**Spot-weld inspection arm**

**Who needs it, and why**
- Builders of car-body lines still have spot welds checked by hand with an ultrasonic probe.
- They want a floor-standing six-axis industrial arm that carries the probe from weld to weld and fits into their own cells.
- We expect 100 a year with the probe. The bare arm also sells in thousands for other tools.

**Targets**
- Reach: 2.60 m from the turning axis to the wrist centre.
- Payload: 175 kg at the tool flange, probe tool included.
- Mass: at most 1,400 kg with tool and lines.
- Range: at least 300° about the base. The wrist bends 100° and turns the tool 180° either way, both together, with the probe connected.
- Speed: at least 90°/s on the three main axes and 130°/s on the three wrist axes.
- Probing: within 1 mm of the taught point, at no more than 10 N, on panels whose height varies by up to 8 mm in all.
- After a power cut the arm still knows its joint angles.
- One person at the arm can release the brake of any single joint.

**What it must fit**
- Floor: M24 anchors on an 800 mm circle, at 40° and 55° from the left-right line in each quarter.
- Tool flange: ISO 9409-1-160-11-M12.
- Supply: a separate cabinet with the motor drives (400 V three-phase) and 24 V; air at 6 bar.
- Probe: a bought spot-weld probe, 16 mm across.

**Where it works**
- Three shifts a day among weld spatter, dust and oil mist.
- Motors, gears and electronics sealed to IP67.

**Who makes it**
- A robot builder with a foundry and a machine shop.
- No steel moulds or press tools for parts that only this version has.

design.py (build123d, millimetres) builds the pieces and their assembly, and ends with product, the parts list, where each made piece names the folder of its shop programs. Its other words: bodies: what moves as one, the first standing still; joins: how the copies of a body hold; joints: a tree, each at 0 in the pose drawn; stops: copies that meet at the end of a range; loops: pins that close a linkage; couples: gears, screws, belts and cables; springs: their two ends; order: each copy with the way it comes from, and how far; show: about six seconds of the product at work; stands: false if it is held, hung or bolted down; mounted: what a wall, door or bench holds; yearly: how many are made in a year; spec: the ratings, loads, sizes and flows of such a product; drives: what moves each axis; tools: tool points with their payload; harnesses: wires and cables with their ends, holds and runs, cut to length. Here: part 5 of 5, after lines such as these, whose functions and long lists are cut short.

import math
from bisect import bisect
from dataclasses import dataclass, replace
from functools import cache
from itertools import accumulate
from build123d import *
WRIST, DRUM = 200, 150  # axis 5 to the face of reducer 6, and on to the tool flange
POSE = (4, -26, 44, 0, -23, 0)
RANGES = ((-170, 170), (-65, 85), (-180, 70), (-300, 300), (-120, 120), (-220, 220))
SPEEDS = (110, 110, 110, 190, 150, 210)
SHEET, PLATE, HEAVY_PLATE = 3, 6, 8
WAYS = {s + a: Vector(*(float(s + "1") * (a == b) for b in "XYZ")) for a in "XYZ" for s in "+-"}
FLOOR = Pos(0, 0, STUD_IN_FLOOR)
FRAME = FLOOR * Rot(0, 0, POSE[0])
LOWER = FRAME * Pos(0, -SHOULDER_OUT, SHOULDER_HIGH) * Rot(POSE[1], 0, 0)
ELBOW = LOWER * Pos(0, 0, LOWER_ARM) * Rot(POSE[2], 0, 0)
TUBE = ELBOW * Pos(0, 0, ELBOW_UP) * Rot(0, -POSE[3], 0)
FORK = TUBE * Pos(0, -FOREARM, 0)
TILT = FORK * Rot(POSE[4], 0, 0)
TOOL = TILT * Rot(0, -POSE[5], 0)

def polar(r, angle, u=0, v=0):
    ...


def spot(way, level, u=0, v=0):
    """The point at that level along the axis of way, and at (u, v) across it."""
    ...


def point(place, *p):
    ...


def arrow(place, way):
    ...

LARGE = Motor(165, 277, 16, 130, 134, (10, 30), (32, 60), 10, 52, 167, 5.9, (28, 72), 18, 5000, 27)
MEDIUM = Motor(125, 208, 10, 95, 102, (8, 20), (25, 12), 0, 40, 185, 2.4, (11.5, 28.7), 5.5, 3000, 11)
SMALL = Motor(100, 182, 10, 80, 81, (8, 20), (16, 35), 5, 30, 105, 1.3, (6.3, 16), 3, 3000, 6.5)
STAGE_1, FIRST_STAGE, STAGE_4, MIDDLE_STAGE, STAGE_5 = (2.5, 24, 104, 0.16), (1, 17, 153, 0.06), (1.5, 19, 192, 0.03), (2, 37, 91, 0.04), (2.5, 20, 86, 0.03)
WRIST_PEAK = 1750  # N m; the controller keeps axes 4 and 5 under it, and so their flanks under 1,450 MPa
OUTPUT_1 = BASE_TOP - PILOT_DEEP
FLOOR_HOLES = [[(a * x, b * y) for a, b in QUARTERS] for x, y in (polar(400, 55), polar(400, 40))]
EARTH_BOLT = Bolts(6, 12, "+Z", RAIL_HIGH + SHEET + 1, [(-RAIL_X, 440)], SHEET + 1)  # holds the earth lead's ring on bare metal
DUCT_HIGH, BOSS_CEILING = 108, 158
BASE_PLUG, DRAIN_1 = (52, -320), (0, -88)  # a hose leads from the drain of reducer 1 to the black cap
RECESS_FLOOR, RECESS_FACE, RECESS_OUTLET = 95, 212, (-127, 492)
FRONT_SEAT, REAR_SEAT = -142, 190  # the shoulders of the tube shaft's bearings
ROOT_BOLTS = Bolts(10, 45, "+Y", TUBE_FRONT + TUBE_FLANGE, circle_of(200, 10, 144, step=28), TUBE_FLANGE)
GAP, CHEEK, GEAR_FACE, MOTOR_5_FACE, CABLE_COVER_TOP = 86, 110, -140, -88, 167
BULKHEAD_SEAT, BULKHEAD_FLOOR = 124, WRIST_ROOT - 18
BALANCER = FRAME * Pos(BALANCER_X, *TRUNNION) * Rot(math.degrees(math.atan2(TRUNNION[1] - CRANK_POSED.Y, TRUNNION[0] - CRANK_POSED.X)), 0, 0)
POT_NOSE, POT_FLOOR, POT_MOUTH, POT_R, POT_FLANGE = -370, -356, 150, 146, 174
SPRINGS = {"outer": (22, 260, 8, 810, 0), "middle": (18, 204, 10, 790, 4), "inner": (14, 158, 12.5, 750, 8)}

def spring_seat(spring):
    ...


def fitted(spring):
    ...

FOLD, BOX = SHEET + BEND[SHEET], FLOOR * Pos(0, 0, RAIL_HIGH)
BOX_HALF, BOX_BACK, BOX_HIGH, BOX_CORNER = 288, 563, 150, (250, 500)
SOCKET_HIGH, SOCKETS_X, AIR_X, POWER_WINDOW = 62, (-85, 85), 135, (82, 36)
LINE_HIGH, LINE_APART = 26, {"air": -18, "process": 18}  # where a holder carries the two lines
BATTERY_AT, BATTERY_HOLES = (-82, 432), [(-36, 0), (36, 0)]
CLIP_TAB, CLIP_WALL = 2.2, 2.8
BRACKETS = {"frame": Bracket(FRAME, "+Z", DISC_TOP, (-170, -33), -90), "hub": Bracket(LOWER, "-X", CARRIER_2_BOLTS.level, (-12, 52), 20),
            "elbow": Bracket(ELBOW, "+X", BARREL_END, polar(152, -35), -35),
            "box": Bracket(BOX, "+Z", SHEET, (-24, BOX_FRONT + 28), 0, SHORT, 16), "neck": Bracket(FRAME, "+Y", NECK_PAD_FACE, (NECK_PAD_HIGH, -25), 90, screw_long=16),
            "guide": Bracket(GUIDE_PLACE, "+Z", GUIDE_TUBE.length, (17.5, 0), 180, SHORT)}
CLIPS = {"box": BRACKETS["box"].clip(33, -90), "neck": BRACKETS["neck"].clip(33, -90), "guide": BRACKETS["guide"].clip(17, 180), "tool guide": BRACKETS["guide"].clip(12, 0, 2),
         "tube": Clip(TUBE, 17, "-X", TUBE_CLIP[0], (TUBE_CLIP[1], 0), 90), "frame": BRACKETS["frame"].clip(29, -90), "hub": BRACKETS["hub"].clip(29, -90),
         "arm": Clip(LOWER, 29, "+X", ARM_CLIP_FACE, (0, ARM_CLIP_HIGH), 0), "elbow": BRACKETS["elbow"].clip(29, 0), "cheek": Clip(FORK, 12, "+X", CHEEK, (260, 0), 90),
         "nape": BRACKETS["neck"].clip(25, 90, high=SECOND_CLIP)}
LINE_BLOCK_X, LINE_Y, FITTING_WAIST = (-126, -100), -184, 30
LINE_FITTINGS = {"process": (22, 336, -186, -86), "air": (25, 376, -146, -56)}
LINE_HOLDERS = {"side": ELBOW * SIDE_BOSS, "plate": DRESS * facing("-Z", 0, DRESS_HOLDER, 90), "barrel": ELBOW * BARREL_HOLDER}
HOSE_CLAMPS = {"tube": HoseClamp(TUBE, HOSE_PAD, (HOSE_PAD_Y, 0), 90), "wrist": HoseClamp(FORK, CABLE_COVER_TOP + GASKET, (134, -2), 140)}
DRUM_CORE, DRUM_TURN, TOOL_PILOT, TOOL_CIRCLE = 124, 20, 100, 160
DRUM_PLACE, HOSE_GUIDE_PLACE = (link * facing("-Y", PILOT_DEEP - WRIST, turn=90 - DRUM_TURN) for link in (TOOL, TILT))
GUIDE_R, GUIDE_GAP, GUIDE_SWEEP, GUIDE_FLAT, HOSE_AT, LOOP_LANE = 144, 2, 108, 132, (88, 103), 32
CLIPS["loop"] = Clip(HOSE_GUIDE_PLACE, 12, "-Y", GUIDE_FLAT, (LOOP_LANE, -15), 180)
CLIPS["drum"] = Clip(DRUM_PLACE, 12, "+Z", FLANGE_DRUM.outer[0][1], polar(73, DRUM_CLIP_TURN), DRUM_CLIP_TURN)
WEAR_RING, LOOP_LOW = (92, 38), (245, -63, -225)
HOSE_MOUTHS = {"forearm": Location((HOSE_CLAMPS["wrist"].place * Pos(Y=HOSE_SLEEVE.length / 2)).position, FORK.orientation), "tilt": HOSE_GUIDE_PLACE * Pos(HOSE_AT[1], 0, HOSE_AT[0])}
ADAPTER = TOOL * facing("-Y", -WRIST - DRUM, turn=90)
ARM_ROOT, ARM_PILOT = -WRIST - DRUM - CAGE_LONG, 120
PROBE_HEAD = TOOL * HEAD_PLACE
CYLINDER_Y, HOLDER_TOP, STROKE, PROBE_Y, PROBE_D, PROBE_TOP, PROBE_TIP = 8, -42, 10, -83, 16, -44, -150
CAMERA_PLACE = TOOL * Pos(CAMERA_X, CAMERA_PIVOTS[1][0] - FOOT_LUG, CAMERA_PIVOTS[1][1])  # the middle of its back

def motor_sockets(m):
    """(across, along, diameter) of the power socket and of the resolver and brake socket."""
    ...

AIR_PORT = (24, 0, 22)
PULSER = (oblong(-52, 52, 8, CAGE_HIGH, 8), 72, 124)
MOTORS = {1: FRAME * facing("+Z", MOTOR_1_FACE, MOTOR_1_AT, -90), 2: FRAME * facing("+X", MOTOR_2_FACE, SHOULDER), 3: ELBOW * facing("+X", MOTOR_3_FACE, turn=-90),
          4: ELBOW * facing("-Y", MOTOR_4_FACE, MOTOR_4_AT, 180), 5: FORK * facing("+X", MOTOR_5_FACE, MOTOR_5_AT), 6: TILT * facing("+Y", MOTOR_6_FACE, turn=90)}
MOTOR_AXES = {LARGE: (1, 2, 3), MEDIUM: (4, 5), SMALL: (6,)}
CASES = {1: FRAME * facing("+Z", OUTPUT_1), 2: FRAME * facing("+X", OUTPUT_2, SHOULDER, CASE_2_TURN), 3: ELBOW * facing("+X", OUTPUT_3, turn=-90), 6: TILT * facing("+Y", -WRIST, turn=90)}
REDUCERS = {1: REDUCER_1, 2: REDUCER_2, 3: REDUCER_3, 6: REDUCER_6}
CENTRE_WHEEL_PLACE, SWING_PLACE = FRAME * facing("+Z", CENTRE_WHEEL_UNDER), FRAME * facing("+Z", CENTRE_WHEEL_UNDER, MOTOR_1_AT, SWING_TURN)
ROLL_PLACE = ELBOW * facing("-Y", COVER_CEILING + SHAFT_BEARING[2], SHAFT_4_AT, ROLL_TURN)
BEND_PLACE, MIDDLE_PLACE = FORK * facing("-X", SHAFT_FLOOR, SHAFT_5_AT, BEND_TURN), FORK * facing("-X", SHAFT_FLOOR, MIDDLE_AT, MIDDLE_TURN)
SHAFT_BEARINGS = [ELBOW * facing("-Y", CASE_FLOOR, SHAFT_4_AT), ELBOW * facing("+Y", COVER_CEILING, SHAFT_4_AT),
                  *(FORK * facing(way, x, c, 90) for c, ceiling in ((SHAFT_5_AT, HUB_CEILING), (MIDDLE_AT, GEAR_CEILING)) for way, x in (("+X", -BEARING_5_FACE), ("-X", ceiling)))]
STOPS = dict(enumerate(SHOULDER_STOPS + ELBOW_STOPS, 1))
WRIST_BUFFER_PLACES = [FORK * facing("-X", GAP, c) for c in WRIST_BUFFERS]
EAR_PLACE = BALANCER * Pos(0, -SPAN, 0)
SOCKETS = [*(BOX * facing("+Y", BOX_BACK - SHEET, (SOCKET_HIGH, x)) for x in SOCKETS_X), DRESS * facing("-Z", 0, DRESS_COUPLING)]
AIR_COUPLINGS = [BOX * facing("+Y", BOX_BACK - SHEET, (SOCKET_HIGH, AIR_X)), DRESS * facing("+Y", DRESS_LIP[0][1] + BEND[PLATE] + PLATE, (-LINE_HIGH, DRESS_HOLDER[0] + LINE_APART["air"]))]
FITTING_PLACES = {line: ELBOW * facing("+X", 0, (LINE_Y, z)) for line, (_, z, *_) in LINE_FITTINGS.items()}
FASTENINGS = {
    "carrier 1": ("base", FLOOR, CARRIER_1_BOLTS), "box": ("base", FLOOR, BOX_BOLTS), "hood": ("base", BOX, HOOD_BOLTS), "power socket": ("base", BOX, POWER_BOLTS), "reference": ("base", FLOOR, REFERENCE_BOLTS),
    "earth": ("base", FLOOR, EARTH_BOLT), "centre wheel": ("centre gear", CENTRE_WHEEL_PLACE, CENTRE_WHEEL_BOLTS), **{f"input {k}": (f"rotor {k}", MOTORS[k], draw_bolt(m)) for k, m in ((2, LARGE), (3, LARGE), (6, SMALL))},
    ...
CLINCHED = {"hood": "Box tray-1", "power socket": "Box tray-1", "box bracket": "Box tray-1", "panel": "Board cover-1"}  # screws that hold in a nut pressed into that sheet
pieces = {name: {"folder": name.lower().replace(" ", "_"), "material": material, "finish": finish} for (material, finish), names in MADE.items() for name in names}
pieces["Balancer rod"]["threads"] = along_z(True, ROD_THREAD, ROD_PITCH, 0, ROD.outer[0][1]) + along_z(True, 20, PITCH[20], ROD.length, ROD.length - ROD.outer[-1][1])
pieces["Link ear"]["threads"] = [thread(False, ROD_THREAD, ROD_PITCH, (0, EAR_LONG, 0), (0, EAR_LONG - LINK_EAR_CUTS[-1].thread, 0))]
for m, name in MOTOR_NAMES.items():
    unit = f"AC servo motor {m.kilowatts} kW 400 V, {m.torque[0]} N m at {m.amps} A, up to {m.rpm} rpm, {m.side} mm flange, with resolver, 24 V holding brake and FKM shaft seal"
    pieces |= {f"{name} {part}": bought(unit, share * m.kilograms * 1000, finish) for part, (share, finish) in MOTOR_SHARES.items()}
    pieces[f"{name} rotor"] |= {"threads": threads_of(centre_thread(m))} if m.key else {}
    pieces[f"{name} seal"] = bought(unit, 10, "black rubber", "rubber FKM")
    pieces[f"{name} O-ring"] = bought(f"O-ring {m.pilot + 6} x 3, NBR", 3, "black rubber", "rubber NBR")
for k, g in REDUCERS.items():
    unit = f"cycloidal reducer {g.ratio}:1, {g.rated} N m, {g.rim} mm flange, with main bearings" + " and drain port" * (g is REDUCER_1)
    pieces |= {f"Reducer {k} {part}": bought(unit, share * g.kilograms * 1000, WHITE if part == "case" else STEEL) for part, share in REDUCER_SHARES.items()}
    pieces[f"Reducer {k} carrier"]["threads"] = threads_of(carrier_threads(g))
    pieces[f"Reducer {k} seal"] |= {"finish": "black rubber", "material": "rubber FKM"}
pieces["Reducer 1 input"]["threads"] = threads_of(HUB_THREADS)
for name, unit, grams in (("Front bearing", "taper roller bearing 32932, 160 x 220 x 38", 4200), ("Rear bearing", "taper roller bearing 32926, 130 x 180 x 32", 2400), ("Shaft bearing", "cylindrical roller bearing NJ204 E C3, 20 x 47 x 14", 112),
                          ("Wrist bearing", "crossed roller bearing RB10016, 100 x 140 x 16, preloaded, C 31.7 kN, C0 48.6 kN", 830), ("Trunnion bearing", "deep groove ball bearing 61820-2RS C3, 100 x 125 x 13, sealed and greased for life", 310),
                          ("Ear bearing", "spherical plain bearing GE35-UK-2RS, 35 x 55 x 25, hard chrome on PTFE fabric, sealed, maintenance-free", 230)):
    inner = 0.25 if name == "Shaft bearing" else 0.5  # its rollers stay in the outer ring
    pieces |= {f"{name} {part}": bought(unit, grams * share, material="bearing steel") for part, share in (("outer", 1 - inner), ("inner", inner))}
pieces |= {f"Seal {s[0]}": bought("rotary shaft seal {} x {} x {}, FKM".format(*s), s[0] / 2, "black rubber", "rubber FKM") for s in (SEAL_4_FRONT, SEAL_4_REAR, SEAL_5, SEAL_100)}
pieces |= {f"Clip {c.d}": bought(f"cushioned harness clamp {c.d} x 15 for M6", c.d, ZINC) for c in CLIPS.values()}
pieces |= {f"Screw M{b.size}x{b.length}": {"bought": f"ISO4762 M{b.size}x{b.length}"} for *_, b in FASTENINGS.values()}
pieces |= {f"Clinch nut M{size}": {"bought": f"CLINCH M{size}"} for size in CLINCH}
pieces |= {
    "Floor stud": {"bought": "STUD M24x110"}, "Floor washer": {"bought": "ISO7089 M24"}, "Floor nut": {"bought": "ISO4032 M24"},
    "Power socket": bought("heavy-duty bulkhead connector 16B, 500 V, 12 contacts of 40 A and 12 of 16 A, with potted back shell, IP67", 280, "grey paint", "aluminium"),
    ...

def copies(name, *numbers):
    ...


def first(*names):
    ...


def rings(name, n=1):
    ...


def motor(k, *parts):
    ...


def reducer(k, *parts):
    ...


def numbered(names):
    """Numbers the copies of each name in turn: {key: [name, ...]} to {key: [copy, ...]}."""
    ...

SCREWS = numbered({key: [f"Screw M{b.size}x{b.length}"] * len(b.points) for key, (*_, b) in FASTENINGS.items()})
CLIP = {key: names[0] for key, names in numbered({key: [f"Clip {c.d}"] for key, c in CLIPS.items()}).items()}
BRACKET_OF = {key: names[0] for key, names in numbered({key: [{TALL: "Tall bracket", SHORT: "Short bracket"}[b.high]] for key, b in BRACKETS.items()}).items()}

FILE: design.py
CLINCH_NUTS = numbered({key: [f"Clinch nut M{FASTENINGS[key][2].size}"] * len(SCREWS[key]) for key in CLINCHED})
STUDS, WASHERS, NUTS = (copies(f"Floor {part}", 1, 2, 3, 4) for part in ("stud", "washer", "nut"))
STILL, CASE, CARRIER = ("housing", "cover", "stator", "bearing", "seal", "brake", "resolver"), ("case", "bearing", "seal"), ("carrier", "disc", "crank")

bodies = {
    "base": [*first("Base", "Reference bracket", "Box tray", "Box hood", "Power socket", "Air coupling", "Coupling nut", "Drain cap", "Drain nipple", "Seal 100"), *STUDS, *WASHERS, *NUTS,
             *copies("Signal socket", 1, 2), *copies("Socket nut", 1, 2), *copies("Oil plug", 12, 13), BRACKET_OF["box"], CLIP["box"], *reducer(1, *CARRIER)],
    "frame": [*first("Frame", "Stop pin", "Vent cap", "Cable tube", "Measuring board", "Battery", "Grommet", "Brake board", "Board gasket", "Board cover", "Panel membrane", "Button panel", "Release sign"), *copies("Buffer", 1, 2),
              *copies("Board post", 1, 2, 3, 4), *copies("Standoff", 1, 2, 3, 4), *copies("Trunnion pin", 1, 2), *copies("Oil plug", 2, 3, 4, 10), BRACKET_OF["frame"], BRACKET_OF["neck"], CLIP["frame"], CLIP["neck"], CLIP["nape"],
              *reducer(1, *CASE), *reducer(2, *CASE), *motor(1, *STILL, "O-ring"), *motor(2, *STILL, "O-ring")],
    "lower arm": [*first("Lower arm", "Link pin", "Link washer", "Link nut", "Ear bearing inner"), *copies("Buffer", 3, 4), BRACKET_OF["hub"], CLIP["hub"], CLIP["arm"], *reducer(2, *CARRIER), *reducer(3, *CARRIER)],
    "elbow": [*first("Elbow housing", "Elbow cover", "Guide tube", "Dress plate", "Front bearing outer", "Rear bearing outer", "Seal 190", "Seal 80", "Process coupling"), "Socket nut-3", "Coupling nut-2", *copies("Oil plug", 5, 8, 9, 11),
              *copies("Shaft bearing outer", 1, 2), *copies("Dowel", 1, 2), *(BRACKET_OF[key] for key in ("elbow", "guide")), *(CLIP[key] for key in ("elbow", "guide", "tool guide")),
              *first("Air elbow", "Line block", "Line cap", "Cable fitting", "Air fitting"), *copies("Line holder", 1, 2, 3),
              *reducer(3, *CASE), *motor(3, *STILL, "O-ring"), *motor(4, *STILL, "O-ring")],
    "forearm": [*first("Tube shaft", "Front bearing inner", "Rear bearing inner", "Roll shim", "Roll wheel", "Wrist fork", "Gear cover", "Wrist gasket", "Cable cover", "Clamp pad", "Large dowel"), "Seal 100-2", CLIP["tube"], CLIP["cheek"],
                *first("Seal 110", "Wrist bearing outer", "Bearing retainer", "Trunnion bearing outer", "Wrist bulkhead", "Cable gland"), *copies("Set screw M8", 1, 2, 3, 4),
                *copies("Hose bush", 1, 2), *copies("Hose sleeve", 1, 2), *copies("Set screw M6", 4, 5), *copies("Wrist buffer", 1, 2), *copies("Wrist buffer pin", 1, 2),
                *copies("Shaft bearing outer", 3, 4, 5, 6), *copies("Dowel", 3, 4), *copies("Oil plug", 1, 6, 7), *copies("Hose saddle", 1, 2), *copies("Hose cap", 1, 2), *motor(5, *STILL, "O-ring")],
    "tilt": [*first("Tilt housing", "Bend wheel", "Wrist trunnion", "Seal sleeve", "Wrist bearing inner", "Trunnion bearing inner", "Tilt gasket", "Tilt cover", "Guide bracket", "Hose guide"),
             *copies("Set screw M6", 2, 3), CLIP["loop"], *reducer(6, *CASE), *motor(6, *STILL, "O-ring")],
    "tool": [*first("Flange drum", "Centring ring", "Rear plate", "Front plate", "Pulser", "Probe arm", "Camera", "Camera window", "Camera link", "Cylinder body", "Ball bush"), *copies("Bridge", 1, 2), CLIP["drum"],
             *copies("Set screw M5", 2, 3), *copies("Dowel", 5, 6, 7, 8, 9), "Large dowel-2", *copies("Camera foot", 1, 2), *copies("Washer M6", 1, 2), *reducer(6, *CARRIER)],
    "probe": first("Cylinder rod", "Probe holder", "Slide pin", "Probe", "Set screw M5"),
    "balancer": [*first("Balancer housing", "Balancer cover", "Rod guide", "Rod wiper", "Outer spring", "Middle spring", "Inner spring"), *copies("Bush", 1, 2, 3, 4)],
    "balancer rod": first("Balancer rod", "Piston", "Piston nut", "Link ear", "Jam nut", "Ear bearing outer"),
    "centre gear": first("Centre wheel", "Reducer 1 input"),
    "roll shaft": [*first("Roll pinion", "First wheel", "Key"), *copies("Shaft bearing inner", 1, 2)],
    "bend shaft": ["Bend pinion-1", "Second wheel-1", "Large key-1", *copies("Shaft bearing inner", 3, 4)],
    "middle shaft": ["Middle shaft-1", "First wheel-2", "Key-2", *copies("Shaft bearing inner", 5, 6)],
    **{f"wear ring {n}": copies("Wear ring", n) for n in (1, 2, 3)},
}
PINIONS = {1: "Swing pinion-1", 2: "Reducer 2 input-1", 3: "Reducer 3 input-1", 4: "Motor pinion-1", 5: "Motor pinion-2", 6: "Reducer 6 input-1"}
bodies |= {f"rotor {k}": [*motor(k, "rotor"), pinion] for k, pinion in PINIONS.items()}
bodies["rotor 1"].append("Set screw M6-1")
for key, (body, *_) in FASTENINGS.items():
    bodies[body] += SCREWS[key] + CLINCH_NUTS.get(key, [])

PRESSED = [
    ("Grommet-1", "Frame-1"), ("Cable gland-1", "Wrist bulkhead-1"), *((nut, sheet) for key, sheet in CLINCHED.items() for nut in CLINCH_NUTS[key]),
    ("Seal 100-1", "Reducer 1 carrier-1"), ("Ear bearing outer-1", "Link ear-1"),
    *((c, "Balancer housing-1") for c in ("Rod guide-1", *copies("Bush", 1, 2))), *((c, "Rod guide-1") for c in ("Rod wiper-1", *copies("Bush", 3, 4))), *((c, "Board cover-1") for c in copies("Standoff", 1, 2, 3, 4)),
    *((c, "Elbow housing-1") for c in (*first("Front bearing outer", "Rear bearing outer", "Seal 190", "Shaft bearing outer"), *copies("Dowel", 1, 2))), ("Seal 80-1", "Elbow cover-1"), ("Shaft bearing outer-2", "Elbow cover-1"),
    *((c, "Tube shaft-1") for c in first("Front bearing inner", "Rear bearing inner", "Large dowel")),
    *((c, "Wrist fork-1") for c in ("Seal 100-2", *first("Seal 110", "Wrist bulkhead"), *copies("Shaft bearing outer", 3, 5), *copies("Dowel", 3, 4), *copies("Wrist buffer pin", 1, 2))),
    *((c, "Gear cover-1") for c in copies("Shaft bearing outer", 4, 6)), *((c, "Rear plate-1") for c in ("Large dowel-2", *copies("Dowel", 5, 7))), *((c, "Front plate-1") for c in copies("Dowel", 6, 8, 9)),
    ("Trunnion bearing inner-1", "Wrist trunnion-1"),
    *((c, bodies[shaft][0]) for shaft in ("roll shaft", "bend shaft", "middle shaft") for c in bodies[shaft][1:]), *((PINIONS[k], *motor(k, "rotor")) for k in MOTOR_AXES[MEDIUM]),
]
CLAMPED = [(fitting, "Line cap-1") for fitting in first("Cable fitting", "Air fitting")]
GLUED = [("Ball bush-1", "Probe arm-1"), ("Slide pin-1", "Probe holder-1"),  # with retaining compound, which cures with the slide put together
         ("Release sign-1", "Board cover-1")]  # by its own adhesive
# Oil: gearboxes 1 to 5 run in an oil bath, reducer 6 is packed with grease. The machined joints round them (reducers' flanges, gear covers, cable tube,
# roll and bend wheel, seal sleeve), the wrist's bulkhead and the thread of the elbow's top plug are laid in flange sealant, which is no join here


# ---------------------------------------------------------------- joints and drives
def hinge(name, on, moves, place, way, **more):
    return {"name": name, "type": "hinge", "on": on, "moves": moves, "at": point(place, 0, 0, 0), "axis": arrow(place, way), **more}


LINKS = ("base", "frame", "lower arm", "elbow", "forearm", "tilt", "tool")
AXES = ((CASES[1] * Pos(0, 0, 35), "+Z"), (CASES[2] * Pos(0, 0, 40), "+Z"), (CASES[3] * Pos(0, 0, 35), "+Z"), (TUBE * Pos(0, FRONT_SEAT - 19, 0), "-Y"), (FORK * Pos(6 - CHEEK, 0, 0), "+X"), (TILT * Pos(0, 20 - WRIST, 0), "-Y"))
joints = [
    *(hinge(f"axis {k + 1}", LINKS[k], LINKS[k + 1], *AXES[k], range=[end - POSE[k] for end in RANGES[k]]) for k in range(6)),
    *(hinge(f"rotor {k}", on, f"rotor {k}", MOTORS[k] * Pos(0, 0, 12), "+Z") for k, on in zip(MOTORS, ("frame", "frame", "elbow", "elbow", "forearm", "tilt"))),
    hinge("centre gear", "frame", "centre gear", CENTRE_WHEEL_PLACE, "+Z"), hinge("roll shaft", "elbow", "roll shaft", SHAFT_BEARINGS[0], "+Z"),
    hinge("bend shaft", "forearm", "bend shaft", SHAFT_BEARINGS[2], "+Z"), hinge("middle shaft", "forearm", "middle shaft", SHAFT_BEARINGS[4], "+Z"),
    hinge("balancer swing", "frame", "balancer", BALANCER, "+X", range=[-39, 5]),
    hinge("balancer stroke", "balancer", "balancer rod", BALANCER * Pos(0, POT_NOSE + 10, 0), "-Y", type="slide", range=[-68, 159]),
    hinge("probe stroke", "tool", "probe", PROBE_HEAD * Pos(0, CYLINDER_Y, -18), "+Z", type="slide", range=[0, STROKE]),
    *(hinge(f"wear ring {n}", on, f"wear ring {n}", HOSE_MOUTHS[on], "+X", slack=True) for n, on in enumerate(("forearm", "forearm", "tilt"), 1)),
]


def spur(follows, drive, stage, pinion, wheel):
    return {"follows": follows, "drive": drive, "ratio": -stage[2] / stage[1], "between": [pinion, wheel]}


couples = [
    *({"follows": follows, "drive": f"axis {k}", "ratio": s * REDUCERS[k].ratio, "between": first(f"Reducer {k} input", f"Reducer {k} crank"), "unit": True}
      for k, follows, s in ((1, "centre gear", -1), (2, "rotor 2", 1), (3, "rotor 3", -1), (6, "rotor 6", -1))),
    spur("rotor 1", "centre gear", STAGE_1, "Swing pinion-1", "Centre wheel-1"),
    spur("roll shaft", "axis 4", STAGE_4, "Roll pinion-1", "Roll wheel-1"), spur("rotor 4", "roll shaft", FIRST_STAGE, "Motor pinion-1", "First wheel-1"),
    spur("bend shaft", "axis 5", STAGE_5, "Bend pinion-1", "Bend wheel-1"), spur("middle shaft", "bend shaft", MIDDLE_STAGE, "Middle shaft-1", "Second wheel-1"),
    spur("rotor 5", "middle shaft", FIRST_STAGE, "Motor pinion-2", "First wheel-2"),
]
TRAINS = {1: [STAGE_1], 4: [FIRST_STAGE, STAGE_4], 5: [FIRST_STAGE, MIDDLE_STAGE, STAGE_5]}


def drive(k):
    """The motor's torque through its spur stages (98% each) and its reducer (85%), but no more than reducer or teeth bear.

    Rated is what the axis holds without end. The top speed is reached for under a second of a move, on the motor's overload.
    """
    m, g = next(m for m, axes in MOTOR_AXES.items() if k in axes), REDUCERS.get(k)
    stages = TRAINS.get(k, ())
    ratio = math.prod(stage[2] / stage[1] for stage in stages) * (g.ratio if g else 1)
    gain = ratio * 0.98 ** len(stages) * (0.85 if g else 1)
    rated, peak = (round(min(torque * gain, limit * g.rated if g else WRIST_PEAK)) for torque, limit in zip(m.torque, (1, 2.5)))
    return {"joint": f"axis {k}", "by": motor(k, "stator", "rotor"), "rated": rated, "peak": peak, "speed": min(SPEEDS[k - 1], round(6 * m.rpm / ratio)), "brake": True}


# ---------------------------------------------------------------- order of assembly
def put(what, link=None, way=None, travel=60):
    step = {"put": [what] if isinstance(what, str) else list(what)}
    return step | {"from": arrow(link, way), "travel": travel} if way else step


def led(copy, link, *moves):
    return {"put": [copy], "path": [[round(v * Vector(m).length, 3) for v in arrow(link, Vector(m))] for m in moves]}


def screw_in(key):
    _, link, b = FASTENINGS[key]
    return put(SCREWS[key], link, b.way, b.length + 5)


def built(name, steps, link, way, travel):
    return [{"group": name, "steps": steps}, put("@" + name, link, way, travel)]


def fit_motor(k):
    steps = [put(motor(k, *STILL, "rotor")), put(motor(k, "O-ring"), MOTORS[k], "-Z", 70), put(PINIONS[k], MOTORS[k], "-Z", 70)]
    steps += [put("Set screw M6-1", SWING_PLACE, "+Y", 20)] if k == 1 else [] if k in TRAINS else [screw_in(f"input {k}")]
    return [*built(f"motor {k}", steps, MOTORS[k], "+Z", 260 if k > 4 else 100), screw_in(f"motor {k}")]


def fit_reducer(k):
    return [put(reducer(k, *CASE, *CARRIER), CASES[k], "-Z", 160), screw_in(f"case {k}")]


def fit_bracket(key):
    return [put(BRACKET_OF[key], BRACKETS[key].place, "+Z", 30), screw_in(f"{key} bracket")]


def fit_clip(key):
    return [put(CLIP[key], CLIPS[key].place, "+Z" if CLIPS[key].tabs == 1 else "-X", 20), screw_in(f"{key} clip")]


def clinch(key):
    _, link, b = FASTENINGS[key]
    return put(CLINCH_NUTS[key], link, "-" + b.way[1], 10)


def fit_bulkhead(name, nut, place):
    return [put(name, place, "+Z", 25), put(nut, place, "-Z", 20)]


def fit_hose_clamp(key, n, liner):
    place = HOSE_CLAMPS[key].place
    return [*(put(copy, place, "+Z") for copy in (f"Hose saddle-{n}", *copies(liner, 1, 2), f"Hose cap-{n}")), screw_in(f"{key} clamp"), put(f"Set screw M6-{n + 3}", place, "+Z", 20)]


def gear_shaft(name, place, wheel_from, way):
    """A shaft takes its wheel and both inner rings on the press, and slides into the outer ring that is in the housing."""
    shaft, wheel, key, near, far = bodies[name]
    return built(name, [put(shaft), put(key, place, "+X", 20), put(wheel, place, wheel_from), put(near, place, -WAYS[way], 20), put(far, place, way, 20)], place, way, 90)


def fit_stops(*numbers):
    return [step for n in numbers for step in (put(f"Buffer-{n}", STOPS[n].seat, "+Z", 20), screw_in(f"buffer {n}"))]


def fit_buffers(name, places, *numbers):
    return [step for n in numbers for step in built(f"{name.lower()} {n}", [put(f"{name} pin-{n}"), put(f"{name}-{n}", places[n - 1], "-Z", 90)], places[n - 1], "+Z", 60)]


# The arm is built on a stand that is open from below, and goes onto its floor studs last. The clips are put on loosely and closed as the harness is laid,
# and a press holds the balancer's springs while its link ear is screwed on
order = [
    put("Base-1"), put("Drain cap-1", FLOOR, "+Z"), put("Drain nipple-1", FLOOR, "-Z", 180), put(copies("Oil plug", 12, 13), FLOOR, "+Z"),
    *built("turning frame", [
        put("Frame-1"),
        *built("swing gear", [put(reducer(1, *CASE, *CARRIER, "input")), put("Seal 100-1", FLOOR, "-Z"), put("Centre wheel-1", FLOOR, "+Z"), screw_in("centre wheel")], FLOOR, "-Z", 120),
        screw_in("case 1"), put("Stop pin-1", FLOOR, "-Z", 75), screw_in("stop pin")], FLOOR, "+Z", 100),
    screw_in("carrier 1"), put("Cable tube-1", FLOOR, "+Z", 220), screw_in("cable tube"), put("Oil plug-10", FLOOR, "+Z"),
    *fit_bracket("neck"), *fit_clip("neck"), *fit_clip("nape"), *fit_motor(1), *fit_bracket("frame"), *fit_clip("frame"),
    put("Vent cap-1", FLOOR, "+Z"), *fit_reducer(2), *fit_motor(2), put(copies("Oil plug", 2, 3, 4), FRAME, "+X"),
    *fit_stops(1, 2), *built("arm", [put("Lower arm-1"), *fit_stops(3, 4)], FRAME, "-X", 60), screw_in("carrier 2"),
    *built("hub bracket", [put(BRACKET_OF["hub"]), *fit_clip("hub")], LOWER, "-X", 180), screw_in("hub bracket"), *fit_clip("arm"),
    *built("spring balancer", [
        put("Balancer housing-1"), put("Bush-1", BALANCER, "+X"), put("Bush-2", BALANCER, "-X"),
        *built("rod guide", [put("Rod guide-1"), put("Bush-3", BALANCER, "-Y"), put("Bush-4", BALANCER, "+Y"), put("Rod wiper-1", BALANCER, "-Y")], BALANCER, "-Y", 190),
        put(first("Outer spring", "Middle spring", "Inner spring"), BALANCER, "+Y", 520),
        *built("piston rod", [put("Balancer rod-1"), put("Piston-1", BALANCER, "+Y"), put("Piston nut-1", BALANCER, "+Y")], BALANCER, "+Y", 640), put("Jam nut-1", BALANCER, "-Y"),
        *built("link", [put("Link ear-1"), put(rings("Ear bearing"), BALANCER, "+X")], BALANCER, "-Y", 40), put("Balancer cover-1", BALANCER, "+Y"), screw_in("balancer cover")], FRAME, Vector(0, 1, 1), 300),
    put("Trunnion pin-1", FRAME, "+X", 70), screw_in("left trunnion"), put("Trunnion pin-2", FRAME, "-X", 70), screw_in("right trunnion"),
    put("Link pin-1", FRAME, "-X", 90), screw_in("link"), *(led(copy, FRAME, (45, 0, 0), (0, 144, 0), (0, 0, 280)) for copy in first("Link washer", "Link nut")),
    *built("upper arm", [
        put("Elbow housing-1"), put(rings("Front bearing"), TUBE, "-Y", 80), put("Seal 190-1", TUBE, "-Y"),
        *built("tube", [put("Tube shaft-1"), led(CLIP["tube"], TUBE, (-3, 0, 0), (0, -90, 0)), put(SCREWS["tube clip"], TUBE, "-X", 120)], TUBE, "-Y", 440),
        put(rings("Rear bearing"), TUBE, "+Y", 80), put("Shaft bearing outer-1", ELBOW, "+Y"), put("Roll shim-1", TUBE, "+Y"),
        *built("roll gears", [*gear_shaft("roll shaft", ROLL_PLACE, "+Z", "-Z"), put("Roll wheel-1", ELBOW, "-X", 100)], TUBE, "+Y", 90), screw_in("roll wheel"), put(copies("Dowel", 1, 2), ELBOW, "+Y"),
        *built("rear cover", [put("Elbow cover-1"), put("Seal 80-1", ELBOW, "-Y"), put("Shaft bearing outer-2", ELBOW, "-Y")], ELBOW, "+Y", 60), screw_in("elbow cover"), put("Guide tube-1", ELBOW, "+Y", 160), screw_in("guide tube"),
        *fit_bracket("guide"), put(CLIP["guide"], CLIPS["guide"].place, "+Z", 20), *fit_clip("tool guide"),
        *fit_reducer(3), *fit_motor(3), *fit_motor(4), put(copies("Oil plug", 5, 8, 9), ELBOW, "+X"), put("Oil plug-11", ELBOW, "+Y"),
        *fit_bracket("elbow"), *fit_clip("elbow"), put("Line block-1", ELBOW, "+Z"), screw_in("line block"), put("Line holder-1", LINE_HOLDERS["side"], "+Z", 30), screw_in("side holder"),
        put("Dress plate-1", ELBOW, "-Z"), screw_in("dress plate"), put("Line holder-2", LINE_HOLDERS["plate"], "+Z", 30), screw_in("plate holder"),
        put("Line holder-3", LINE_HOLDERS["barrel"], "+Z", 30), screw_in("barrel holder"),
        *fit_bulkhead("Process coupling-1", "Socket nut-3", SOCKETS[2]), *fit_bulkhead("Air elbow-1", "Coupling nut-2", AIR_COUPLINGS[1])], ELBOW, "+X", 80),
    screw_in("carrier 3"), put("Large dowel-1", TUBE, "-Y"),
    *built("wrist", [
        put("Wrist fork-1"), put("Oil plug-1", FORK, "-Y", 400), *fit_buffers("Wrist buffer", WRIST_BUFFER_PLACES, 1, 2),
        put(copies("Set screw M8", 1, 2, 3, 4), FORK, "+Y", 270), *built("bulkhead", [put("Wrist bulkhead-1"), put("Cable gland-1", FORK, "-Y", 20)], FORK, "+Y", 30),
        put("Seal 100-2", FORK, "+X"), put("Seal 110-1", FORK, "-X"), put("Seal sleeve-1", FORK, "-X"), put(rings("Wrist bearing"), FORK, "-X"), put("Bearing retainer-1", FORK, "-X"), screw_in("retainer"),
        *built("turn drive", [put("Tilt housing-1"), *fit_reducer(6), *fit_motor(6), put("Tilt gasket-1", TILT, "+Y"), put("Tilt cover-1", TILT, "+Y"), screw_in("tilt cover")], TILT, "-Y", 230),
        put(copies("Shaft bearing outer", 3, 5), FORK, "-X"), put("Bend wheel-1", FORK, "-X", 70), screw_in("bend wheel"),
        *built("trunnion", [put("Wrist trunnion-1"), put(rings("Trunnion bearing"), FORK, "-X")], FORK, "+X", 60), screw_in("wrist trunnion"),
        *gear_shaft("middle shaft", MIDDLE_PLACE, "-Z", "+Z"), *gear_shaft("bend shaft", BEND_PLACE, "+Z", "+Z"), *fit_motor(5),
        put(copies("Dowel", 3, 4), FORK, "-X"), *built("side cover", [put("Gear cover-1"), put(copies("Shaft bearing outer", 4, 6), FORK, "+X")], FORK, "-X", 60), screw_in("gear cover"),
        put(copies("Oil plug", 6, 7), FORK, "-X"), *fit_clip("cheek")], TUBE, "-Y", 40),
    *(led(screw, TUBE, (0, ROOT_BOLTS.length + 4, 0), spot("Y", 0, *c)) for screw, c in zip(SCREWS["wrist"], ROOT_BOLTS.points)),
    *built("guide bracket", [put("Guide bracket-1"), *fit_clip("loop")], TILT, "-Y", 60), screw_in("guide foot"),
    put("Flange drum-1", TOOL, "-Y", 120), screw_in("drum"), *fit_clip("drum"), put("Hose guide-1", HOSE_GUIDE_PLACE, "+X", 120), screw_in("hose guide"),
    put("Reference bracket-1", FLOOR, "-Y"), screw_in("reference"),
    *built("connector box", [put("Box tray-1"), *map(clinch, ("hood", "power socket", "box bracket")), *fit_bracket("box"), *fit_clip("box"),
                             put("Power socket-1", FLOOR, "+Y"), screw_in("power socket"), *fit_bulkhead("Signal socket-1", "Socket nut-1", SOCKETS[0]),
                             *fit_bulkhead("Signal socket-2", "Socket nut-2", SOCKETS[1]), *fit_bulkhead("Air coupling-1", "Coupling nut-1", AIR_COUPLINGS[0])], FLOOR, "+Y", 130),
    put(SCREWS["box"] + SCREWS["earth"], FLOOR, "+Z", 170),
    put("Grommet-1", FRAME, "+X", 140), put(copies("Board post", 1, 2, 3, 4), FRAME, "+X", 130), put("Measuring board-1", FRAME, "+X", 130), screw_in("measuring board"), put("Battery-1", FRAME, "+X", 130), screw_in("battery"),
    put("Board gasket-1", FRAME, "+X"),
    put(first("Cable fitting", "Air fitting"), ELBOW, "-Y", 30), put("Line cap-1", ELBOW, "-Y", 30), screw_in("line cap"),
    *built("brake release unit", [put("Board cover-1"), put(copies("Standoff", 1, 2, 3, 4), FRAME, "+X"), clinch("panel"), put("Brake board-1", FRAME, "-X"), screw_in("brake board"),
                                  put("Panel membrane-1", FRAME, "+X"), put("Button panel-1", FRAME, "+X"), screw_in("panel"), put("Release sign-1", FRAME, "+X")], FRAME, "+X", 60),
    screw_in("board cover"), put("Box hood-1", FLOOR, "+Y", 200), screw_in("hood"), put("Wrist gasket-1", FORK, "+X"), put("Cable cover-1", FORK, "+X"), screw_in("cable cover"),
    *fit_hose_clamp("tube", 1, "Hose bush"), put("Clamp pad-1", FORK, "+X"), *fit_hose_clamp("wrist", 2, "Hose sleeve"),
    put("Centring ring-1", TOOL, "-Y"), *built("tool plate", [put("Rear plate-1"), put("Large dowel-2", TOOL, "+Y"), put("Dowel-5", TOOL, "+Z"), put("Dowel-7", TOOL, "-Z")], TOOL, "-Y", 60), screw_in("tool"),
    put("Bridge-2", TOOL, "-Z"), put(SCREWS["bottom bridge"][:2], TOOL, "-Z"),
    *built("probe tool", [
        put("Front plate-1"), put("Dowel-6", TOOL, "+Z"), put("Dowel-8", TOOL, "-Z"), put("Dowel-9", TOOL, "-Y"),
        put("Probe arm-1", TOOL, "-Y"), screw_in("probe arm"), put("Camera foot-1", TOOL, "-Z"), screw_in("camera foot 1"),
        *built("camera", [put(first("Camera", "Camera window")), put("Camera foot-2", TOOL, "+Y"), screw_in("camera foot 2")], TOOL, "-Z", 60),
        put("Camera link-1", TOOL, "+X"), put(copies("Washer M6", 1, 2), TOOL, "+X"), screw_in("camera link"), put(first("Cylinder body", "Cylinder rod"), PROBE_HEAD, "-Z"),
        put("Ball bush-1", PROBE_HEAD, "-Z"), *built("probe slide", [put("Probe holder-1"), put("Slide pin-1", PROBE_HEAD, "+Z")], PROBE_HEAD, "-Z", 90),
        screw_in("probe holder"), put("Probe-1", PROBE_HEAD, "+Z", 110), put("Set screw M5-1", PROBE_HEAD, "-Y"), put(copies("Set screw M5", 2, 3), PROBE_HEAD, "+X", 15)], TOOL, "+Z", 40), put(SCREWS["bottom bridge"][2:], TOOL, "-Z"),
    *built("top bridge", [put("Bridge-1"), put("Pulser-1", TOOL, "-Z"), screw_in("pulser")], TOOL, "+Z", 110), screw_in("top bridge"), put("Set screw M6-2", HOSE_GUIDE_PLACE, "+Z", 18), put("Set screw M6-3", HOSE_GUIDE_PLACE, "-Z", 18),
    *(put(copy, FORK, "+X", 100) for copy in copies("Wear ring", 1, 2, 3)),
    *(led(copy, FLOOR, (0, 0, 80), (x, 0, 0)) for part in (STUDS, WASHERS, NUTS) for copy, (x, _) in zip(part, FLOOR_HOLES[0])),
]

# ---------------------------------------------------------------- wiring
# Supply rails, all from the controller's cabinet:
#   400 V three-phase from six drive modules, by the power socket: 18 A in screened single cores to motors 1 to 3; 5.5 A to 4 and 5 and 3 A to 6 in a screened cable each.
#   The cables' sheaths are potted into the socket's back and all other plugs are sealed, so the box behind the base is only a guard.
#   Earth, by the fourth core to each motor, and by a lead from the power socket to the base.
#   24 V, 4.1 A for the brakes, fused at 6.3 A in the cabinet, by signal socket 1 to the brake board; the controller's release contact or a button switches each coil, which has a 1.25 A fuse and a cable of its own.
#   24 V, 0.1 A and RS-485, by signal socket 1 to the measuring board, which excites and reads the six resolvers; its 3.6 V battery keeps their turns.
#   24 V, 0.6 A and Ethernet, by signal socket 2, and air at 6 bar, by the couplings at the elbow and the dress pack to the pulser; it feeds probe, camera and cylinder.
# The stop buttons are the controller's: they open its contactors and the release contact, and the brakes close.
# In a power cut a 24 V battery pack takes the place of the cabinet's plug on signal socket 1. It feeds contacts 5, 7 and 8 only: RELEASE stays open, and a brake opens by its button alone.
MOTOR_CABLES = {LARGE: (4, "M23 6", "M12 8", 0.9), MEDIUM: (0.75, "M17 4", "M12 8", 0.5), SMALL: (0.5, "push-pull 4", "push-pull 8", 0.4)}  # mm2, power and signal plug, the brake's amps
# Motor 6's plugs latch as they are pushed in through the trunnion, and let go when their sleeves are pulled.
MOTOR_OF = {k: m for m, axes in MOTOR_AXES.items() for k in axes}
BRAKE_AMPS = {k: MOTOR_CABLES[m][3] for k, m in MOTOR_OF.items()}
ANGLED = {"power 1": ("+Y", "+Z"), "power 4": ("+Z", "+Y"), **dict.fromkeys(("power 2", "signal 2", "power 5", "signal 5"), ("-Z", "+Y"))}  # angled plugs: the way the cable leaves, and their row
PHASES = (("U", "black"), ("V", "brown"), ("W", "grey"), ("PE", "green-yellow"))
COLOURS = ("white", "brown", "green", "yellow", "grey", "pink")
PROCESS_CORES = [[net, str(n), str(n), colour, 0.6 if n < 3 else 0.02] for n, (net, colour) in enumerate(zip(("+24V_TOOL", "0V_TOOL", "TX+", "TX-", "RX+", "RX-"), COLOURS), 1)]


def end(on, by, place, at, out, row="+Y", **more):
    return {"on": on, "by": by, "at": point(place, *at), "out": arrow(place, out), "row": arrow(place, row), **more}


def hold(by, place, at, along):
    return {"at": point(place, *at), "along": arrow(place, along)} | ({"by": by} if by else {})


def led_by(place, *points):
    return [point(place, *p) for p in points]


def covered(cover, *via):
    return {"via": list(via), "cover": cover}


def motor_ends(k):
    m = MOTOR_OF[k]
    angled = lambda name: dict(zip(("exit", "row"), (arrow(MOTORS[k], way) for way in ANGLED.get(name, ()))))
    return {f"{kind} {k}": end(*motor(k, "housing"), plug, MOTORS[k], (m.side / 2 + 4, y, z), "+X", keyed=f"axis {k}") | angled(f"{kind} {k}")
            for kind, plug, (y, z, _) in zip(("power", "signal"), MOTOR_CABLES[m][1:3], motor_sockets(m))}


def power_cables(k):
    """The large motors have single cores, which bear twice the twist of a four-core cable."""
    m, ends = MOTOR_OF[k], {"from": "power", "to": f"power {k}"}
    size, cores = MOTOR_CABLES[m][0], [[f"{net}{k}", str(4 * k - 4 + n), str(n), colour, m.amps * (n < 4)] for n, (net, colour) in enumerate(PHASES, 1)]
    if m is LARGE:
        return [{"kind": f"1x{size} {'screened ' * bool(core[4])}robot cable", **ends, "cores": [core]} for core in cores]
    return [{"kind": f"4x{size} screened robot cable", **ends, "cores": cores}]


def signal_cables(k):
    brake = BRAKE_AMPS[k]
    windings = zip(("EXC_A" if k < 4 else "EXC_B", "GND", f"SIN{k}", "MID", f"COS{k}", "MID"), COLOURS)
    return [{"kind": "3x2x0.14 screened twisted pair robot cable", "d": 5, "from": "resolvers 1-3" if k < 4 else "resolvers 4-6", "to": f"signal {k}", "cores": [[net, str((k - 1) % 3 * 6 + n), str(n), colour, 0.02] for n, (net, colour) in enumerate(windings, 1)]},
            {"kind": "2x0.34 robot cable", "from": "brakes", "to": f"signal {k}", "cores": [[f"BRAKE{k}", str(k), "7", "red", brake], ["0V_BRAKE", str(k + 6), "8", "blue", brake]]}]


def process_lines(start, finish):
    return [{"kind": "3x2x0.25 screened twisted pair robot cable, 100 ohm", "d": 6.1, "from": f"process {start}", "to": f"process {finish}", "cores": PROCESS_CORES}, {"kind": "PU hose 6x4", "d": 6, "from": f"air {start}", "to": f"air {finish}"}]


INSERT_BACK = BOX_BACK - SHEET - 16
CLIPPED = {key: hold(CLIP[key], c.place, (0, 0, c.d / 2 + CLIP_WALL), "+Y") for key, c in CLIPS.items()}
LINES_HELD = {**{line: hold(copy, FITTING_PLACES[line], (0, 0, LINE_BLOCK_X[1]), "+Z") for line, copy in zip(LINE_FITTINGS, first("Cable fitting", "Air fitting"))},
              **{f"{line} {key}": hold(f"Line holder-{n}", place, (0, apart, LINE_HIGH), "+X") for n, (key, place) in enumerate(LINE_HOLDERS.items(), 1) for line, apart in LINE_APART.items()}}
HANG = led_by(FORK, (245, 30, -160), LOOP_LOW, (245, -200, -225), (195, -320, -90))
WOUND = led_by(DRUM_PLACE, *((*polar(r, a), LOOP_LANE) for a, r in ((130, 180), (165, 200), (175, 130), (120, 74), (60, 72), (0, 72), (-50, 72))))
harnesses = [
    {"name": "Arm", "after": "Board gasket-1",
     "ends": {"power": end("Power socket-1", "mould", BOX, (0, INSERT_BACK, SOCKET_HIGH), "-Y", "+X"),
              "signal": end("Signal socket-1", "M23 12", SOCKETS[0], (0, 0, -16), "-Z", keyed="coding N"),
              "process base": end("Signal socket-2", "M23 12", SOCKETS[1], (0, 0, -16), "-Z", keyed="coding S"), "air base": end("Air coupling-1", "fitting", AIR_COUPLINGS[0], (0, 0, -16), "-Z"),
              "process elbow": end("Process coupling-1", "M23 12", SOCKETS[2], (0, 0, 30), "+Z"), "air elbow": end("Air elbow-1", "fitting", AIR_COUPLINGS[1], (0, 0, -16), "-Z"),
              **{name: {"board": f"{board} board-1", "ref": ref, "keyed": name} for name, board, ref in (
                  ("link", "Measuring", "J1"), ("resolvers 1-3", "Measuring", "J2"), ("resolvers 4-6", "Measuring", "J3"), ("release", "Brake", "J1"), ("brakes", "Brake", "J2"))},
              **{name: e for k in MOTORS for name, e in motor_ends(k).items()}},
     "holds": {**{key: clipped for key, clipped in CLIPPED.items() if key not in ("tool guide", "loop", "drum")}, **LINES_HELD, "grommet": hold("Grommet-1", FRAME, (RECESS_FLOOR - 4, *RECESS_OUTLET), "+X"),
               "gland": hold("Cable gland-1", FORK, (0, BULKHEAD_FLOOR + 5, 0), "+Y")},
     "runs": [
         ["power", 140, "box"], ["signal", 145, "box"], ["process base", 175, "box"], ["air base", 210, "box"],
         # 0.63 m of this run lies along axis 1, which twists it by 270 degrees a metre; its stiffest cable bears 290, the single cores 320
         covered("braid", "box", 1095, *led_by(FLOOR, (10, 230, 60), (40, 90, 40), (20, -15, 110), (-10, -5, 400)), "neck"),
         covered("braid", "neck", 215, *led_by(FRAME, (-8, -23, 826)), "nape", 355, *led_by(FRAME, (-22, -60, 590), (-90, -56, 500)), "frame"),
         covered("braid", "frame", 680, *led_by(FRAME, (-330, -110, 480), (-365, -260, 580), (-300, -320, 720)), "hub", 560, *led_by(LOWER, (-255, -15, 200), (-250, 0, 320), (-190, 0, 440)), "arm"),
         covered("braid", "arm", 790, *led_by(LOWER, (-175, 60, 760), (-150, 200, 920), (-110, 250, 1080)), "elbow"),
         covered("braid", "neck", 540, *led_by(FRAME, (30, -30, 795), (90, -50, 735), (165, 0, 620)), "power 1"), covered("braid", "neck", 355, *led_by(FRAME, (35, -35, 820), (100, -110, 800)), "power 2"),
         covered("ties", "grommet", 295, *led_by(FRAME, (-70, -122, 488)), "frame"), ["grommet", 235, *led_by(FRAME, (12, -100, 515), (35, -40, 565)), "signal 1"],
         ["grommet", 535, *led_by(FRAME, (10, -100, 520), (40, -62, 650), (130, -120, 750)), "signal 2"],
         ["grommet", 140, "link"], ["grommet", 180, "resolvers 1-3"], ["grommet", 175, "resolvers 4-6"], ["grommet", 150, "release"], ["grommet", 165, "brakes"],
         covered("braid", "elbow", 320, *led_by(ELBOW, (95, 90, -190)), "power 3"), ["elbow", 220, *led_by(ELBOW, (100, 70, -160)), "signal 3"],
         covered("braid", "elbow", 635, *led_by(ELBOW, (100, 190, -85), (80, 345, 30), (20, 440, 150)), "guide"), covered("braid", "guide", 1045, "tube"), ["tube", 66, "gland"],
         ["gland", 123, "power 5"], ["gland", 133, "signal 5"], covered("ties", "gland", 355, *led_by(FORK, (65, 452, 30), (135, 400, 25), (140, 320, 5)), "cheek"),
         ["cheek", 345, *led_by(FORK, (135, 170, 45), (130, 90, 5)), "power 6"], ["cheek", 320, *led_by(FORK, (125, 170, -10), (140, 90, -35)), "signal 6"],
         covered("conduit 16", "elbow", 385, *led_by(ELBOW, (65, 85, -112), (-25, -33, -100)), "process barrel", 640, *led_by(ELBOW, (-75, -235, 50), (-150, -280, 140), (-240, -255, 200), (-255, -205, 295)), "process"),
         covered("blue conduit 10", "elbow", 340, *led_by(ELBOW, (25, 60, -112), (-48, -33, -100)), "air barrel", 538, *led_by(ELBOW, (-75, -200, 40), (-150, -230, 170), (-186, -200, 260), (-192, -185, 345)), "air"),
         covered("blue conduit 18", "air", 255, *led_by(ELBOW, (30, -180, 366)), "air side", 530, *led_by(ELBOW, (140, -175, 170), (70, -125, 0)), "air plate", 77, "air elbow"),
         covered("conduit 16", "process", 250, *led_by(ELBOW, (20, -160, 346)), "process side"),
         covered("conduit 10", "process side", 535, *led_by(ELBOW, (150, -135, 170), (90, -105, 0)), "process plate", 330, *led_by(ELBOW, (36, -80, -215), (75, -160, -205), (135, -200, -150)), "process elbow"),
         covered("conduit 12", "process side", 340, *led_by(ELBOW, (170, -125, 200), (205, -80, 105)), "power 4"),
         covered("braid", "process side", 450, *led_by(ELBOW, (152, -135, 200), (165, -115, 90), (205, -60, 15)), "signal 4")],
     "cables": [*(cable for k in MOTORS for cable in power_cables(k) + signal_cables(k)), *process_lines("base", "elbow"),
                {"kind": "4x0.25 screened robot cable", "from": "signal", "to": "link", "cores": [[net, str(n), str(n), colour, 0.1] for n, (net, colour) in enumerate(zip(("+24V", "GND", "RS485_A", "RS485_B"), COLOURS), 1)]},
                {"kind": "4x0.75 robot cable", "from": "signal", "to": "release", "cores": [[net, str(n + 4), str(n), colour, 4.1] for n, (net, colour) in enumerate(zip(("+24V_BRAKE", "RELEASE", "0V_BRAKE", "0V_BRAKE"), COLOURS), 1)]}]},
    {"name": "Earth lead", "after": SCREWS["earth"][0],
     "ends": {"socket": end("Power socket-1", "ferrule", BOX, (-38, INSERT_BACK, SOCKET_HIGH - 14), "-Y", "+X"), "base": end(SCREWS["earth"][0], "ring M6", BOX, (*EARTH_BOLT.points[0], SHEET), "+Y", "+Z")},
     "runs": [["socket", 125, "base"]], "wires": [["PE", "socket.1", "base.1", "2.5 mm2 green-yellow"]]},
    {"name": "Oil drain", "after": SCREWS["carrier 1"][0],
     "ends": {"reducer": end("Reducer 1 carrier-1", "fitting", FLOOR, (*DRAIN_1, OUTPUT_1), "-Z"), "plug": end("Drain nipple-1", "fitting", FLOOR, (*BASE_PLUG, BOSS_CEILING - 16), "-Z")},
     "runs": [["reducer", 370, point(FLOOR, BASE_PLUG[0] / 2, -195, 50), "plug"]], "cables": [{"kind": "PU hose 10x7", "d": 10, "from": "reducer", "to": "plug"}]},
    {"name": "Battery lead", "after": "Battery-1",
     "ends": {"cell": end("Battery-1", "lead", FRAME, (RECESS_FLOOR + 22, BATTERY_AT[0] - 29, BATTERY_AT[1]), "-Y", "+Z"), "board": {"board": "Measuring board-1", "ref": "J4"}},
     "runs": [["cell", 80, "board"]], "wires": [["VBAT", "cell.1", "board.1", "AWG24 red", 0.01], ["GND", "cell.2", "board.2", "AWG24 black", 0.01]]},

    {"name": "Dress pack",
     "ends": {"process elbow": end("Process coupling-1", "M23 12", SOCKETS[2], (0, 0, -16), "-Z"), "air elbow": end("Air elbow-1", "fitting", AIR_COUPLINGS[1], AIR_PORT, "+X"),
              "process tool": end("Pulser-1", "M12 8", ADAPTER, (-30, 8, 105), "-Y", "+X"), "air tool": end("Pulser-1", "fitting", ADAPTER, (36, 8, 105), "-Y", "+X")},
     "holds": {"pair": hold(None, ELBOW, (130, 190, -130), Vector(0, 1, 0.6)), "guide": CLIPPED["tool guide"], "bush": hold("Hose bush-1", HOSE_CLAMPS["tube"].place, (0, 0, 0), "+Y"),
               "sleeve": hold("Hose sleeve-1", HOSE_CLAMPS["wrist"].place, (0, 0, 0), "+Y"), "hose end": hold("Hose guide-1", HOSE_GUIDE_PLACE, (HOSE_AT[1], 10, HOSE_AT[0]), "+Y"),
               "loop": CLIPPED["loop"], "drum": CLIPPED["drum"], "bore": hold(None, ADAPTER, (0, -15, 0), "+Z")},
     "runs": [["process elbow", 160, "pair"], ["air elbow", 335, *led_by(ELBOW, (20, 70, -245)), "pair"],
              ["pair", 525, *led_by(ELBOW, (110, 345, 20), (50, 430, 150)), "guide", 942, *led_by(TUBE, (25, -180, 0), (100, -350, 0)), "bush"],
              covered("conduit 48", "bush", 540, "sleeve", 945, *HANG, "hose end"),
              covered("braid", "hose end", 200, *led_by(HOSE_GUIDE_PLACE, (80, 75, 62), (45, 108, 37)), "loop", 880, *WOUND, "drum"),
              ["drum", 240, *led_by(DRUM_PLACE, (-50, -20, 35), (-10, 0, 100)), "bore"],
              ["bore", 150, *led_by(ADAPTER, (-25, -60, 55)), "process tool"], ["bore", 160, *led_by(ADAPTER, (25, -45, 60)), "air tool"]],
     "cables": process_lines("elbow", "tool")},
    {"name": "Camera lead", "ends": {"pulser": end("Pulser-1", "M8 6", ADAPTER, (10, 8, 86), "-Y", "+X", fitted_in_place=True), "camera": end("Camera-1", "lead", CAMERA_PLACE, (-14, 0, 10), "+Y", "+X")},
     "runs": [["pulser", 175, *led_by(TOOL, (14, ARM_ROOT - 4, -50)), "camera"]], "cables": [{"kind": "3x2x0.14 screened twisted pair cable, 100 ohm", "d": 5, "from": "pulser", "to": "camera", "cores": [core[:4] + [core[4] / 3] for core in PROCESS_CORES]}]},
    {"name": "Probe lead", "after": "Set screw M5-1",
     "ends": {"pulser": end("Pulser-1", "SMA", ADAPTER, (-14, 22, PULSER[2]), "+Z"), "probe": end("Probe-1", "SMA", PROBE_HEAD, (0, PROBE_Y, PROBE_TOP), "+Z", "+X", exit=arrow(PROBE_HEAD, "+Y"))},
     "runs": [["pulser", 690, *led_by(TOOL, (0, -800, 0), (-3, -915, -28), (-17, -990, -70)), "probe"]], "cables": [{"kind": "coax", "d": 2.5, "from": "pulser", "to": "probe"}]},
    {"name": "Cylinder hose", "after": "Camera link-1",
     "ends": {"valve": end("Pulser-1", "fitting", ADAPTER, (14, 22, PULSER[2]), "+Z"), "cylinder": end("Cylinder body-1", "fitting", PROBE_HEAD, (0, CYLINDER_Y, 25), "+Z")},
     "runs": [["valve", 640, *led_by(TOOL, (0, -800, 40), (0, -950, 12)), "cylinder"]], "cables": [{"kind": "PU hose 4x2.5", "d": 4, "from": "valve", "to": "cylinder"}]},
]

product = {
    "name": "Six-axis industrial arm with ultrasonic spot-weld probe",
    "yearly": 100,  # with this probe tool; the bare arm is also built for other work, in thousands
    "pieces": pieces,
    "bodies": bodies,
    "joins": [[a, b, how] for how, pairs in (("press", PRESSED), ("clamp", CLAMPED), ("glue", GLUED)) for a, b in pairs],
    "joints": joints,
    "loops": [{"between": ["balancer rod", "lower arm"], "at": point(EAR_PLACE, 0, 0, 0), "axis": arrow(FRAME, "+X")}],
    "stops": [{"joint": "probe stroke", "at": end, "between": first("Cylinder rod", "Cylinder body")} for end in (0, STROKE)],
    "couples": couples,
    "springs": [{"copy": f"{s.title()} spring-1", "from": ["balancer", point(BALANCER, 0, spring_seat(s), 0)], "to": ["balancer rod", point(BALANCER, 0, spring_seat(s) + fitted(s), 0)]} for s in SPRINGS],
    # The probe's cylinder is an air spring: the work pushes it back, at a force that the pulser's valve sets.
    "drives": [*(drive(k) for k in MOTORS), {"joint": "probe stroke", "by": first("Cylinder body", "Cylinder rod"), "rated": 10, "peak": 45, "speed": 100}],
    "tools": [{"on": "Flange drum-1", "at": point(ADAPTER, 0, 0, 0), "payload_kg": 175}],  # the probe tool is a part of this load
    "harnesses": harnesses,
    "order": order,
    "show": [
        {"move": {"axis 1": -30, "axis 2": 42, "axis 3": -28, "axis 5": 6}, "seconds": 1.4},
        {"move": {"axis 2": 44, "axis 5": 4, "probe stroke": 8}, "seconds": 0.6},
        {"move": {"axis 2": 36, "probe stroke": 0}, "seconds": 0.5},
        {"move": {"axis 1": 40, "axis 2": 30, "axis 3": -40, "axis 4": 55, "axis 5": 45, "axis 6": -70, "wear ring 2": 6}, "seconds": 1.6},
        {"move": {"axis 2": 32, "probe stroke": 8}, "seconds": 0.6},
        {"move": {**{f"axis {k}": 0 for k in MOTORS}, "probe stroke": 0, "wear ring 2": 0}, "seconds": 1.5},
    ],
    "stands": False,
    "mounted": ["Base-1", *STUDS],
    "spec": {"grams": 1210000, "volts": 400, "mates": [["Flange drum-1", f"PCD {TOOL_CIRCLE}"]]},
}
